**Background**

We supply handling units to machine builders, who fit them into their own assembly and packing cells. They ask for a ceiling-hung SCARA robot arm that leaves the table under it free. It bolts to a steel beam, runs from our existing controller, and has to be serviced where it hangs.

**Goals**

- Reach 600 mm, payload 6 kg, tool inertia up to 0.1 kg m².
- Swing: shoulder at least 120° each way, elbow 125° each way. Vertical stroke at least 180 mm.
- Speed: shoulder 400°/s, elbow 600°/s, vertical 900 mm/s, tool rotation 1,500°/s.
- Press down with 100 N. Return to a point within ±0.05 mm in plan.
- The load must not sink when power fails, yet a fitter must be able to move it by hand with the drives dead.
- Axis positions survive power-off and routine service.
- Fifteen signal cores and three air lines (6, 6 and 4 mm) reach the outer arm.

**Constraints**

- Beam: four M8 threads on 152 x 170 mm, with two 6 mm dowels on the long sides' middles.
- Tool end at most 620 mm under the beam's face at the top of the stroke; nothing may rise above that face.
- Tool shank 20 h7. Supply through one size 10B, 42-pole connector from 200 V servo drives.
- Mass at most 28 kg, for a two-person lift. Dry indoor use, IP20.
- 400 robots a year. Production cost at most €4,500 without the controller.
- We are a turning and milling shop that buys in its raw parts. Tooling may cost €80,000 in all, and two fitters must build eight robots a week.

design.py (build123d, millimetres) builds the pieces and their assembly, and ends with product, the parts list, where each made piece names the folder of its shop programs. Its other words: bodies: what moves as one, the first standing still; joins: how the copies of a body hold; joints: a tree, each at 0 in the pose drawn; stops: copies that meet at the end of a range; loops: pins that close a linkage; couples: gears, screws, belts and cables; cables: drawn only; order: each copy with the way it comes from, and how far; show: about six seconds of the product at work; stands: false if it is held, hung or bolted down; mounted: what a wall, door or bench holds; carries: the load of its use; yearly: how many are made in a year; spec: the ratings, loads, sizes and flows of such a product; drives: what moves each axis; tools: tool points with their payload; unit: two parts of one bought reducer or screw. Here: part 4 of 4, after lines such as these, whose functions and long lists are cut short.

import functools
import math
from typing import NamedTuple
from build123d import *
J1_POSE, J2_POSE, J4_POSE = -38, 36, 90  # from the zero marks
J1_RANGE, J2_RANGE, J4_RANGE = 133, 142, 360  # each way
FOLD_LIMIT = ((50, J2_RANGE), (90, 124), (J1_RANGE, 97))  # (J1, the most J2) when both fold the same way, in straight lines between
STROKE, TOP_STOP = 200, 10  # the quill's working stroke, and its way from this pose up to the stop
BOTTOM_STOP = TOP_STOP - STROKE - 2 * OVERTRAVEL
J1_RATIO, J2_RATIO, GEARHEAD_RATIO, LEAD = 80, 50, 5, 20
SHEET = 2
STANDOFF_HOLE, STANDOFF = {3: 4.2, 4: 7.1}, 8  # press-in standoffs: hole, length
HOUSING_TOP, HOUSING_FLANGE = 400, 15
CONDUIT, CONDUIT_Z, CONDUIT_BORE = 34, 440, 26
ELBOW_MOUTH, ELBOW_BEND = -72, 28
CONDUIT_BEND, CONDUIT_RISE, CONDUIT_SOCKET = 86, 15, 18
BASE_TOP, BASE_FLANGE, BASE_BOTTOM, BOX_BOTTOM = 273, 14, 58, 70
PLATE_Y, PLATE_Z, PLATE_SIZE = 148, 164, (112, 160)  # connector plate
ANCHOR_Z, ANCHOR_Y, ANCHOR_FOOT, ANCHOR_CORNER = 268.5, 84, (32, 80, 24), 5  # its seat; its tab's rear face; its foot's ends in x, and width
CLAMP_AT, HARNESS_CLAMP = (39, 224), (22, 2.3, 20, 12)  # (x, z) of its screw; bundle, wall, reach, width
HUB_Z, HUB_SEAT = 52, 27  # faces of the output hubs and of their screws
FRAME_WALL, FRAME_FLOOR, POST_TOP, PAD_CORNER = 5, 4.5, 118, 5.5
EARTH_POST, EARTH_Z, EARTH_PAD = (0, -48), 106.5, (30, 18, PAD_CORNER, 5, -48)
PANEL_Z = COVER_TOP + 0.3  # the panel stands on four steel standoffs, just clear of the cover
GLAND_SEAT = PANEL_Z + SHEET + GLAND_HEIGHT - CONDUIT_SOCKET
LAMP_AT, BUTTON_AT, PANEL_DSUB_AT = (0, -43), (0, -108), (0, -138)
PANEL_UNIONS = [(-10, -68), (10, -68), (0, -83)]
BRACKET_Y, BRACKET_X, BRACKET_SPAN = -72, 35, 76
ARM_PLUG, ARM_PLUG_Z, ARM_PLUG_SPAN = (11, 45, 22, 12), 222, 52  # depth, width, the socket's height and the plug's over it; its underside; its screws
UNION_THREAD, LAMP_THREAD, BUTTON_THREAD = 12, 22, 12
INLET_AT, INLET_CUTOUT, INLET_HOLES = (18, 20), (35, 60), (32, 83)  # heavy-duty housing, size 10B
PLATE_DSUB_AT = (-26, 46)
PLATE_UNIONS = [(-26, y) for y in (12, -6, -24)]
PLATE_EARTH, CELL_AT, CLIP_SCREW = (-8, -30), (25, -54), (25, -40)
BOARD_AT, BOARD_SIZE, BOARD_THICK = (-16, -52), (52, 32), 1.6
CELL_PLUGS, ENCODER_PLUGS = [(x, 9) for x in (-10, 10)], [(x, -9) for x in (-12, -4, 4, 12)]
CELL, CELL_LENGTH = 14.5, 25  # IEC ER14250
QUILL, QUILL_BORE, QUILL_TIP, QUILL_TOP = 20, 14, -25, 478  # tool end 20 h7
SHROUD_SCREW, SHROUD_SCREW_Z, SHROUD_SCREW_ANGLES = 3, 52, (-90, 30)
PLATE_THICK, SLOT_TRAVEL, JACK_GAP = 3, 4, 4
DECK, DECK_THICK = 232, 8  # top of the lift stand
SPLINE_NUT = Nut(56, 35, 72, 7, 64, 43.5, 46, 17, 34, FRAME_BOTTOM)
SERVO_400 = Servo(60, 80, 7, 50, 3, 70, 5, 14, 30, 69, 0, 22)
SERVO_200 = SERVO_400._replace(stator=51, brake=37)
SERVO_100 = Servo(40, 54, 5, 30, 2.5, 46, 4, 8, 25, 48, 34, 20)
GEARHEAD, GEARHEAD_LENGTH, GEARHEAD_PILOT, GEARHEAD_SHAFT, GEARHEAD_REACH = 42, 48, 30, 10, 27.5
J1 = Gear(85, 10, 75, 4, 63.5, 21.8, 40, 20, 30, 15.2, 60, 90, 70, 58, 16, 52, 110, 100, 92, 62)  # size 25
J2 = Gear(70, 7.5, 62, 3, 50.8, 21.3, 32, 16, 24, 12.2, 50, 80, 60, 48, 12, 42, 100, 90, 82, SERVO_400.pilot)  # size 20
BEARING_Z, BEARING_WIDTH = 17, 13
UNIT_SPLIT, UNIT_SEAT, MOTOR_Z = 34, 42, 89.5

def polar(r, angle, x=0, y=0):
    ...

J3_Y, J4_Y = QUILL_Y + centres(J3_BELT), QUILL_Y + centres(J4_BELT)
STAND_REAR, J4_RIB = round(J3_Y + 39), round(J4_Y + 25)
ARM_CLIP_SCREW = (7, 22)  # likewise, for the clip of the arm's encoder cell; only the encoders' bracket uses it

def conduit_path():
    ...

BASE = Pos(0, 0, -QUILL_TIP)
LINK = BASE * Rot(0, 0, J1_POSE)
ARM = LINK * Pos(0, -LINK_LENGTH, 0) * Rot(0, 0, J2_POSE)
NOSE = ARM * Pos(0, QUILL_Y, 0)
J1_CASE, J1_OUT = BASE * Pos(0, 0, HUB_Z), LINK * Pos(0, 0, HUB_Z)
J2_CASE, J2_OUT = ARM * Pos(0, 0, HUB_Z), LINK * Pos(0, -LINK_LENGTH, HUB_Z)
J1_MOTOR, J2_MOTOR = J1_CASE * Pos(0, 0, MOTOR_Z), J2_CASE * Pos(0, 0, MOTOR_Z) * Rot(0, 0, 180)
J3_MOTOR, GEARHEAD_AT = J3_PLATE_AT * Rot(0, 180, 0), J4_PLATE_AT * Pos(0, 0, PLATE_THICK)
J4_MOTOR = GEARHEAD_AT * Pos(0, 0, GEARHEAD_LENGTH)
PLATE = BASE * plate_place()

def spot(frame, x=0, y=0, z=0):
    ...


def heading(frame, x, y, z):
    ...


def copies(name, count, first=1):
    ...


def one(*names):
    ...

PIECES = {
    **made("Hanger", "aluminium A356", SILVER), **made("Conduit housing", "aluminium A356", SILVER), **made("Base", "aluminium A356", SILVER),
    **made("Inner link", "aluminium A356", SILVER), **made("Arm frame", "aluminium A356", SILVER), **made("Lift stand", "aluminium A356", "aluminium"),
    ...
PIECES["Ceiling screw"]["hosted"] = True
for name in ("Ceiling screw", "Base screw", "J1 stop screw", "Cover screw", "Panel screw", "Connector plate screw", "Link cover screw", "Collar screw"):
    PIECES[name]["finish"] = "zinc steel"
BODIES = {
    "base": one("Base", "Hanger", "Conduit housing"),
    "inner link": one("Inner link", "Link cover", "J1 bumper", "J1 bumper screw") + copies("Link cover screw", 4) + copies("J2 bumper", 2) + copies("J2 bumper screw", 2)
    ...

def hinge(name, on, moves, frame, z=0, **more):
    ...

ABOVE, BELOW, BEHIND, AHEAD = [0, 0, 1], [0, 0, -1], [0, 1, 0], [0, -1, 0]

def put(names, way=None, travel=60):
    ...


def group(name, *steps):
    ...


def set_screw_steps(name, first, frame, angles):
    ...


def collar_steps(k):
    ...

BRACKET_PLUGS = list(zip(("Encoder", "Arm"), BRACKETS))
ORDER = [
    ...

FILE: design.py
    group("panel", put("User panel-1"), put(one("Conduit gland", "Lamp", "Brake button") + copies("Air union 6", 2, 3) + ["Air union 4-2", "User socket-2"], ABOVE),
          put(one("Gland nut", "Lamp nut") + copies("Thin nut", 4, 4), BELOW), put(copies("Socket screw", 2, 3), ABOVE), put(copies("Socket nut", 2, 3), BELOW)),
    group("arm", put("Arm frame-1"), put("@J2 unit", BELOW, 170), put(copies("Unit screw", 8, 9), BELOW), put("Stop block-1", BELOW), put(copies("Stop block screw", 2), BELOW),
          put(one("Spline nut", "Spline nut bearing"), BELOW), put(copies("Spline nut screw", 6), BELOW), put("Nut shroud-1", BELOW),
          *set_screw_steps("Shroud screw", 1, NOSE, SHROUD_SCREW_ANGLES), put("J4 nut pulley-1", ABOVE), put(copies("Nut pulley screw", 6, 7), ABOVE),
          put("@J4 drive", ABOVE, 150), put(copies("Motor plate washer", 4, 5), ABOVE, 160), put(copies("Motor plate screw", 4, 5), ABOVE, 170), {"put": ["J4 belt-1"], "in_place": "wound"},
          put("Earth lug-2", ABOVE), put("Earth screw-1", ABOVE), put(copies("Stand dowel", 2), ABOVE), put("@lift", ABOVE, 170), put(copies("Stand screw", 4), ABOVE, 170),
          put("Quill-1", ABOVE, 320), put("Cushion-1", BELOW), put("Stop collar-1", BELOW), *collar_steps(1),
          {**put(one("Screw nut", "Screw nut bearing"), ABOVE, 14 * LEAD), "lead": LEAD, "at": spot(NOSE)}, put(copies("Screw nut screw", 6), ABOVE),
          put("J3 nut pulley-1", ABOVE, 240), put(copies("Nut pulley screw", 6), ABOVE), {"put": ["J3 belt-1"], "in_place": "wound"},
          put(["@bracket 1", "@bracket 2"], ABOVE, 170), put(copies("Bracket screw", 4), ABOVE, 190),
          put("@cover", ABOVE, 380), put("Cover rim-1", ABOVE, 380), put(copies("Cover washer", 6), ABOVE, 280), put(copies("Cover screw", 6), ABOVE, 280),
          put("Cushion-2", ABOVE), put("Stop collar-2", ABOVE), *collar_steps(2)),
    put("Hanger-1"), put("Column dowel-1", BELOW), put(copies("Ceiling washer", 4), BELOW), put(copies("Ceiling screw", 4), BELOW),
    put("@housing", BELOW, 80), put(copies("Column screw", 6), BELOW, 160),
    put("@base", BELOW), put(copies("Base washer", 4), BELOW), put(copies("Base screw", 4), BELOW), put("@link", BELOW), put(copies("J1 hub screw", J1.hub_screws), BELOW, 80),
    put("Link cover-1", BELOW), put(copies("Link cover screw", 4), BELOW), put("@arm", ABOVE, 100), put(copies("J2 hub screw", J2.hub_screws), BELOW, 80),
    *[{"put": [f"{name} plug-1"], "path": [[0, 0, 25], [4 * v for v in heading(place, -1, 0, 0)], [0, 0, 60]]} for name, place in BRACKET_PLUGS],
    put("@panel", ABOVE), put(copies("Panel screw", 4), ABOVE), put(one("Swivel nipple", "Swivel elbow", "Conduit"), ABOVE, 40),
    {"put": ["Harness clamp-1"], "path": [[0, 10, 0], [-10, 0, 0], [0, 70, 0]]}, put("Harness clamp screw-1", BEHIND, 80),
    put("@rear plate", BEHIND), put(copies("Connector plate screw", 6), BEHIND)]

# Electrics. The controller (four servo drives, two-channel stop circuit) stands in its own cabinet and plugs into the robot connector.
# Its stop circuit cuts the drives and the brake rail. Both quill brakes then close: with J4 free, the load would screw the quill down through its nut.
#   Motor rails, 200 V three-phase, one drive each: J1 and J2 2.8 A (8.4 A peak) on 4 x 0.5 mm2; J3 1.6 A (4.8 A), J4 0.9 A (2.7 A) on 4 x 0.3 mm2.
#     The fourth core is the motor's earth; fuses and overload trips are the drives'.
#   Encoder rail, 5 V 0.15 A from each drive, with its serial pair: one screened cable to each of the four absolute encoders.
#   Backup rail, 3.6 V 0.2 mA from the cell through a resistor and a diode on the battery board: four pairs that join the encoder cables at the connector.
#     The arm's cell joins the pairs of J2, J3 and J4 at the encoder socket. Its lead has a plug, a resistor and two diodes, so that it feeds them only when the base's cell doesn't.
#   Brake rail, 24 V 0.6 A through the contacts of the controller's brake relay, which are open when it stops: a pair each to the J3 and the J4 brake.
#   Release rail, 24 V 1 A from the controller's own supply, backed by a buffer with a 24 V 1.2 Ah battery in its cabinet, and fused.
#     The stop circuit doesn't cut it: a pair of 0.3 mm2 to the brake button, whose two poles
#     feed the J3 and the J4 brake directly at the arm plug. While it is held, the quill can be moved by hand with the drives dead.
#   Lamp rail, 24 V 0.02 A: a pair to the "servo on" lamp, in one cable with the release rail.
#   Earth, 1.5 mm2: from the connector to its plate on the base, and through the conduit to the arm frame.
#   For the tool: fifteen cores (24 V, 1 A each) from socket to socket, and three air tubes.
# The harness is clamped in the base and in the arm's gland, so its twist reaches no contact. Behind the clamp each line has a loop that lets the rear plate
# come 150 mm out. In the arm it ends in two differently keyed plugs, for motors and brakes and for encoders, with slack to lift the panel.
ON_BASE, ON_PLATE, ON_SWIVEL, ON_ARM = ("base", BASE), ("base", PLATE), ("swivel", LINK), ("outer arm", ARM)
RUN_Z, SIDE_X, OUTER_X, LOOP_Z = 262, 27, 48.5, 122


def cable(d, finish, *points):
    return {"d": d, "finish": finish, "through": [[body, spot(frame, *at), heading(frame, *way)] for (body, frame), at, way in points]}


def conduit_way(u, v):
    """Along the conduit, u beside and v above its middle."""
    path = conduit_path()
    return [(ON_SWIVEL, tuple(path @ t + Vector(u, 0, 0) + (path % t).cross(Vector(v, 0, 0))), tuple(path % t)) for t in (0.05, 0.23, 0.41, 0.56, 0.72, 0.88)]


def pin(column, row):
    """Where a lead leaves the back of the robot connector."""
    return ON_PLATE, (INLET_AT[0] + 7 * column, INLET_AT[1] + 7 * row, SHEET - 16), BELOW


def pin_end(column, row):
    return *pin(column, row)[:2], ABOVE

def harness(d, finish, place, start, *arm):
    """A line from the connector plate, round its loop, through the clamp and the conduit; place is its radius and angle in the bore."""
    (u, v), (_, (x, y, _), _), (bundle, wall, reach, width) = polar(*place), start, HARNESS_CLAMP
    at = (CLAMP_AT[0] - reach + 0.85 * u, ANCHOR_Y + wall + bundle / 2 + 0.85 * v)
    loop = [((min(-x, 0) - 22, at[1], PLATE_Z + max(y, 0) - 22), BELOW), ((-8, at[1], LOOP_Z - u), (1, 0, 0)), ((*at, LOOP_Z + 36), ABOVE),
            ((*at, CLAMP_AT[1] - width), ABOVE), ((*at, CLAMP_AT[1] + width), ABOVE), ((6 + u, 44 + v, BASE_TOP + 40), (-0.2, -1, 1.1))]
    return cable(d, finish, start, *[(ON_BASE, *point) for point in loop],
                 (ON_SWIVEL, (u, v, HOUSING_TOP - 20), ABOVE), (ON_SWIVEL, (u, v, CONDUIT_Z - ELBOW_BEND), ABOVE), (ON_SWIVEL, (u, -ELBOW_BEND, CONDUIT_Z + v), AHEAD),
                 *conduit_way(u, v), (ON_ARM, (u, -v, PANEL_Z - 12), BELOW), *[(ON_ARM, at, way) for at, way in arm])


def to_union(x, y):
    return ((x, (y - 10) / 2, RUN_Z - 4), AHEAD), ((x, y, PANEL_Z + SHEET - 14), ABOVE)


def pole(way, y, z):
    return (way * (BRACKET_X - ARM_PLUG[0] / 2), BRACKET_Y + y, z), BELOW


def to_plug(way, y):
    """Down in a bight over the J2 motor, and into the top of an arm plug at y from its middle."""
    return ((way * 12, -22, RUN_Z - 18), (way * 0.4, -1, 0)), ((way * 22, BRACKET_Y + y + 16, PLUG_TOP + 18), (way * 0.4, -1, 0)), pole(way, y, PLUG_TOP)


def lead(d, finish, way, y, *points):
    """From under an arm socket to a motor."""
    return cable(d, finish, *[(ON_ARM, *point) for point in (pole(way, y, ARM_PLUG_Z), *points)])


def to_j2(way, z):
    return ((0, -58, min(z, ARM_PLUG_Z - 16)), (way, 0, 0)), ((way * SERVO_400.side / 6, -SERVO_400.side / 2 - 8, z), BEHIND)


def to_j4(way, z):
    return ((way * 17, -60, min(z - 22, ARM_PLUG_Z - 24)), (-way, 0.4, 0)), ((way * SERVO_100.side / 6, J4_Y + SERVO_100.side / 2 + 8, z), AHEAD)


def to_j3(way, z):
    """Forward outside the lift stand, and in through its side window to a socket of the J3 motor."""
    front, run = J3_Y - SERVO_200.side / 2 - 8, max(z, POST_TOP + 30)
    return (((way * (SIDE_X + 3), J4_Y - 2, (run + 195) / 2), (0, -1, -0.7)), ((way * OUTER_X, STAND_REAR, run), AHEAD), ((way * OUTER_X, front, z), AHEAD),
            ((way * 29, front - 19, z), (-way, 0, 0)), ((way * SERVO_200.side / 6, front, z), BEHIND))


def to_j1(way, z):
    """Round a loop in the box of the base."""
    return [(ON_BASE, *point) for point in (((-44, 100 + 3 * way, 168), BELOW), ((-40, 78 + 3 * way, LOOP_Z), AHEAD), ((-20, 62, 170), ABOVE),
                                            ((way * SERVO_400.side / 6, SERVO_400.side / 2 + 8, z), AHEAD))]


PLUG_TOP = ARM_PLUG_Z + ARM_PLUG[2] + ARM_PLUG[3]
J2_TOP, J4_TOP, J3_BOTTOM = HUB_Z + MOTOR_Z + SERVO_400.stator, POST_TOP + PLATE_THICK + GEARHEAD_LENGTH + SERVO_100.stator, DECK - SERVO_200.stator
POWER, SIGNAL, EARTH, AIR = "#e8761c rubber", "#3c8c46 rubber", "#b9c41e rubber", "#3c8fe0 plastic"
BOARD_FACE, LAMP_FOOT = SHEET - STANDOFF - BOARD_THICK - 6, PANEL_Z + SHEET - 20
ARM_LINES = [  # diameter, colour, place in the conduit, pin, side and place on the arm plug, way on from there
    (5, POWER, (9.3, 54), (1, 3), 1, 18, to_j2(-1, J2_TOP - 12)),
    (4, SIGNAL, (9.3, 126), (0, 3), -1, 14, to_j2(1, J2_TOP + 10)),
    (4.5, POWER, (9.3, 342), (0, 2), 1, -18, to_j3(1, J3_BOTTOM + 12)),
    (4, SIGNAL, (9.3, 198), (1, 2), -1, -14, to_j3(-1, J3_BOTTOM - SERVO_200.brake - 10)),
    (3.5, "black rubber", (9.3, 270), (0, 1), 1, -11, to_j3(1, J3_BOTTOM - 12)),
    (4, POWER, (3, 0), (1, 1), 1, -4, to_j4(1, J4_TOP - 12)),
    (3.5, "black rubber", (9.3, 234), (1, -1), 1, 3, to_j4(1, J4_TOP + 12)),
    (4, SIGNAL, (3, 180), (0, 0), -1, 0, to_j4(-1, J4_TOP + SERVO_100.brake + 10)),
    (2.5, EARTH, (9.3, 306), (2, -2), 1, 10, (((28, EARTH_POST[1], EARTH_Z + 24), BELOW), ((14, EARTH_POST[1], EARTH_Z + 2), (-1, 0, 0))))]
CABLES = [
    cable(5, POWER, pin(-1, 1), *to_j1(1, J2_TOP - 12)),
    cable(4, SIGNAL, pin(-1, 2), *to_j1(-1, J2_TOP + 10)),
    *[harness(d, finish, place, pin(*contact), *to_plug(way, y)) for d, finish, place, contact, way, y, _ in ARM_LINES],
    *[lead(d, finish, way, y, *points) for d, finish, _, _, way, y, points in ARM_LINES],
    harness(3.5, "black rubber", (3, 90), pin(1, 0), ((0, -22, RUN_Z + 2), AHEAD), ((LAMP_AT[0], LAMP_AT[1] + 3, LAMP_FOOT), ABOVE)),
    cable(2.5, "black rubber", (ON_ARM, (-5, LAMP_AT[1] - 3, LAMP_FOOT), BELOW), (ON_ARM, (-19, -64, RUN_Z + 8), (-0.3, -1, 0.2)), (ON_ARM, (-14, -96, PANEL_Z - 16), (0.3, -1, 0)),
          (ON_ARM, (-BUTTON_THREAD / 2, BUTTON_AT[1], PANEL_Z - 11), (1, 0, 0))),
    *[cable(2.5, "black rubber", (ON_ARM, (BUTTON_THREAD / 2, BUTTON_AT[1] + way, PANEL_Z - 11), (1, 0, 0)), (ON_ARM, (14 + way, -92, PANEL_Z - 17), BEHIND),
            (ON_ARM, (16 + way, -62, RUN_Z - 4), (1, 0, 0.5)), (ON_ARM, (28, BRACKET_Y + y + 6, PLUG_TOP + 14), AHEAD), (ON_ARM, *pole(1, y - 3, PLUG_TOP)))
      for way, y in ((-1.5, -11), (1.5, 3))],
    cable(2.5, EARTH, pin(2, -3), (ON_PLATE, (26, -20, -30), (0, -1, 0)), (ON_PLATE, (PLATE_EARTH[0] + 14, PLATE_EARTH[1], -2), (-1, 0, 0.2))),
    harness(5.5, "grey rubber", (3, 270), (ON_PLATE, (*PLATE_DSUB_AT, SHEET - 9), BELOW), ((-20, -36, RUN_Z - 4), (-0.5, -1, 0)),
            ((-SIDE_X, J4_Y - 12, RUN_Z - 4), AHEAD), ((*PANEL_DSUB_AT, PANEL_Z + SHEET - 9), ABOVE)),
    *[harness(d, AIR, (9.3, angle), (ON_PLATE, (*start, SHEET - 14), BELOW), *to_union(*end))
      for d, angle, start, end in zip((6, 6, 4), (162, 18, 90), PLATE_UNIONS, PANEL_UNIONS)],
    cable(2, "red rubber", (ON_PLATE, (CELL_AT[0] - CELL_LENGTH / 2, CELL_AT[1], -CELL / 2 - 1.2), (-1, 0, -1)), (ON_PLATE, (4, CELL_AT[1] + 2, -24), (-1, 0.3, 0)),
          (ON_PLATE, (BOARD_AT[0] + CELL_PLUGS[1][0], BOARD_AT[1] - CELL_PLUGS[1][1], BOARD_FACE), ABOVE)),
    lead(2, "red rubber", -1, -7, ((-31, BRACKET_Y - 5, 185), BELOW),  # to the arm's encoder cell
         ((CELL / 2 + 1.2 - BRACKET_X, BRACKET_Y - ARM_CLIP_SCREW[0] + CLIP_SCREW[1] - CELL_AT[1], POST_TOP + ARM_CLIP_SCREW[1] + CELL_LENGTH / 2), BELOW)),
    *[cable(2, "red rubber", (ON_PLATE, (BOARD_AT[0] + x, BOARD_AT[1] - y, BOARD_FACE), BELOW), (ON_PLATE, (x / 2 - 2, -22, -36), (0.5, 1, 0)), pin_end(k - 2, -3))
      for k, (x, y) in enumerate(ENCODER_PLUGS)]]

product = {
    "name": "Ceiling-hung SCARA robot, 600 mm, 6 kg",
    "yearly": 400,
    "pieces": PIECES,
    "bodies": BODIES,
    "joins": [*[[dowel, "Conduit housing-1", "press"] for dowel in copies("Base dowel", 2)],
              *[[post, "Connector plate-1", "press"] for post in copies("Board standoff", 4)],
              *[[f"Panel standoff-{k + 1}", f"Harness bracket-{k // 2 + 1}", "press"] for k in range(4)],
              *[[dowel, "Arm frame-1", "press"] for dowel in copies("Stand dowel", 2)], ["Column dowel-1", "Hanger-1", "press"], ["Anchor nut-1", "Harness anchor-1", "press"],
              *[[f"{axis} bumper-{k}", f"{axis} bumper screw-{k}", "press"] for axis, k in (("J1", 1), ("J2", 1), ("J2", 2))],
              *[[nut, "J3 motor plate-1", "press"] for nut in copies("J3 motor nut", 4)],
              ["J1 lip seal-1", "J1 bearing housing-1", "press"], ["J2 lip seal-1", "Elbow neck-1", "press"],
              *[[f"Encoder cell-{k}", f"Cell clip-{k}", "clamp"] for k in (1, 2)],
              *[[f"Stop collar-{k}", "Quill-1", "clamp"] for k in (1, 2)], *[[f"Cushion-{k}", "Quill-1", "press"] for k in (1, 2)]],
    # J1, J2 and J4 have the controller's ranges. J2 has all of its own while J1 is within 50 degrees of zero, or folds the other way; beyond that the controller
    # holds it to FOLD_LIMIT, which keeps the arm 10 mm off the base, its flange and a plug that stands 90 mm out of the rear plate.
    # The bumpers, OVERTRAVEL further on, take about 12 J at J1 and 10 J at J2: a jog, or a quarter of the top speed with 6 kg. From faster moves the drives brake first.
    # J3 runs from cushion to cushion; the controller uses STROKE of that.
    "joints": [
        hinge("J1", "base", "inner link", J1_CASE, BEARING_Z, range=[-J1_RANGE - J1_POSE, J1_RANGE - J1_POSE]),
        hinge("J2", "inner link", "outer arm", J2_CASE, BEARING_Z, range=[-J2_RANGE - J2_POSE, J2_RANGE - J2_POSE],
              combined_limit={"J1": [[way * j1 - J1_POSE, way * j2 - J2_POSE] for way in (-1, 1) for j1, j2 in FOLD_LIMIT[::way]]}),
        hinge("J4", "outer arm", "spline nut", NOSE, SPLINE_NUT.z - 15, range=[-J4_RANGE - J4_POSE, J4_RANGE - J4_POSE]),
        {"name": "J3", "type": "slide", "on": "spline nut", "moves": "quill", "at": spot(NOSE, z=SPLINE_NUT.z - 15), "axis": [0, 0, 1], "range": [BOTTOM_STOP, TOP_STOP]},
        hinge("J1 rotor", "base", "J1 rotor", J1_MOTOR), hinge("J2 rotor", "outer arm", "J2 rotor", J2_MOTOR),
        hinge("screw nut", "outer arm", "screw nut", NOSE, DECK), hinge("J3 rotor", "outer arm", "J3 rotor", J3_MOTOR),
        hinge("J4 carrier", "outer arm", "J4 carrier", GEARHEAD_AT), hinge("J4 rotor", "outer arm", "J4 rotor", J4_MOTOR),
        hinge("swivel", "base", "swivel", BASE, HOUSING_TOP + 9, range=[-J1_RANGE - J1_POSE, J1_RANGE - J1_POSE])],
    "loops": [{"between": ["swivel", "outer arm"], "at": spot(ARM, z=GLAND_SEAT + CONDUIT_SOCKET / 2), "axis": [0, 0, 1]}],
    "stops": [{"joint": "J3", "at": TOP_STOP, "between": ["Cushion-1", "Spline nut-1"]},
              {"joint": "J3", "at": BOTTOM_STOP, "between": ["Cushion-2", "J3 nut pulley-1"]}],
    "couples": [
        {"follows": "J1 rotor", "drive": "J1", "ratio": -J1_RATIO, "between": ["J1 wave generator-1", "J1 flexspline-1"], "unit": True},
        {"follows": "J2 rotor", "drive": "J2", "ratio": J2_RATIO, "between": ["J2 wave generator-1", "J2 flexspline-1"], "unit": True},
        {"follows": "screw nut", "drive": "J3", "ratio": -360 / LEAD, "between": ["Screw nut-1", "Quill-1"], "unit": True},
        {"follows": "J3 rotor", "drive": "screw nut", "between": ["J3 motor pulley-1", "J3 nut pulley-1"], "belt": "J3 belt-1"},
        {"follows": "J4 carrier", "drive": "J4", "between": ["J4 motor pulley-1", "J4 nut pulley-1"], "belt": "J4 belt-1"},
        {"follows": "J4 rotor", "drive": "J4 carrier", "ratio": GEARHEAD_RATIO, "between": ["Gearhead sun-1", "Gearhead carrier-1"], "unit": True}],
    # J1 and J2 are limited by their reducers, and of the 178 N m peak at J1 the controller uses 156; J3 is 0.64 N m x 1.5 on a 20 mm lead, J4 0.32 N m x 12, less their losses.
    # Each speed is that axis's own top speed. The controller slows a move by pose and load, so that what one link throws on the other stays under its peak:
    # with 6 kg and the elbow square, J1 alone runs at 400 degrees a second and J2 alone at 600.
    "drives": [{"joint": "J1", "by": ["J1 motor stator-1", "J1 motor rotor-1"], "rated": 82, "peak": 156, "speed": 420},
               {"joint": "J2", "by": ["J2 motor stator-1", "J2 motor rotor-1"], "rated": 25, "peak": 56, "speed": 720},
               {"joint": "J3", "by": ["J3 motor stator-1", "J3 motor rotor-1"], "rated": 250, "peak": 750, "speed": 1100, "brake": True, "with": "J4"},
               {"joint": "J4", "by": ["J4 motor stator-1", "J4 motor rotor-1"], "rated": 3.4, "peak": 10, "speed": 2000, "brake": True}],
    "tools": [{"on": "Quill-1", "at": spot(NOSE, z=QUILL_TIP), "payload_kg": 6}],
    "cables": CABLES,
    "order": ORDER,
    "show": [{"move": {"J1": -30, "J2": -60, "J4": 90}, "seconds": 1}, {"move": {"J3": -180}, "seconds": 0.5}, {"move": {"J3": 0}, "seconds": 0.5},
             {"move": {"J1": 110, "J2": 45, "J4": -270}, "seconds": 1.6}, {"move": {"J3": -180}, "seconds": 0.5}, {"move": {"J4": -90}, "seconds": 0.5},
             {"move": {"J3": 0}, "seconds": 0.5}, {"move": {"J1": 0, "J2": 0, "J4": 0}, "seconds": 1.2}],
    "carries": [{"on": ["Quill-1"], "newtons": 60}],
    "stands": False,
    "mounted": ["Hanger-1", *copies("Ceiling screw", 4)],
    "spec": {"grams": 22000, "ip": 20, "loads": [{"joint": "J1", "newton_metres": 156}, {"joint": "J2", "newton_metres": 56}, {"on": "Quill-1", "newtons": 100, "way": [0, 0, 1]}]},
}
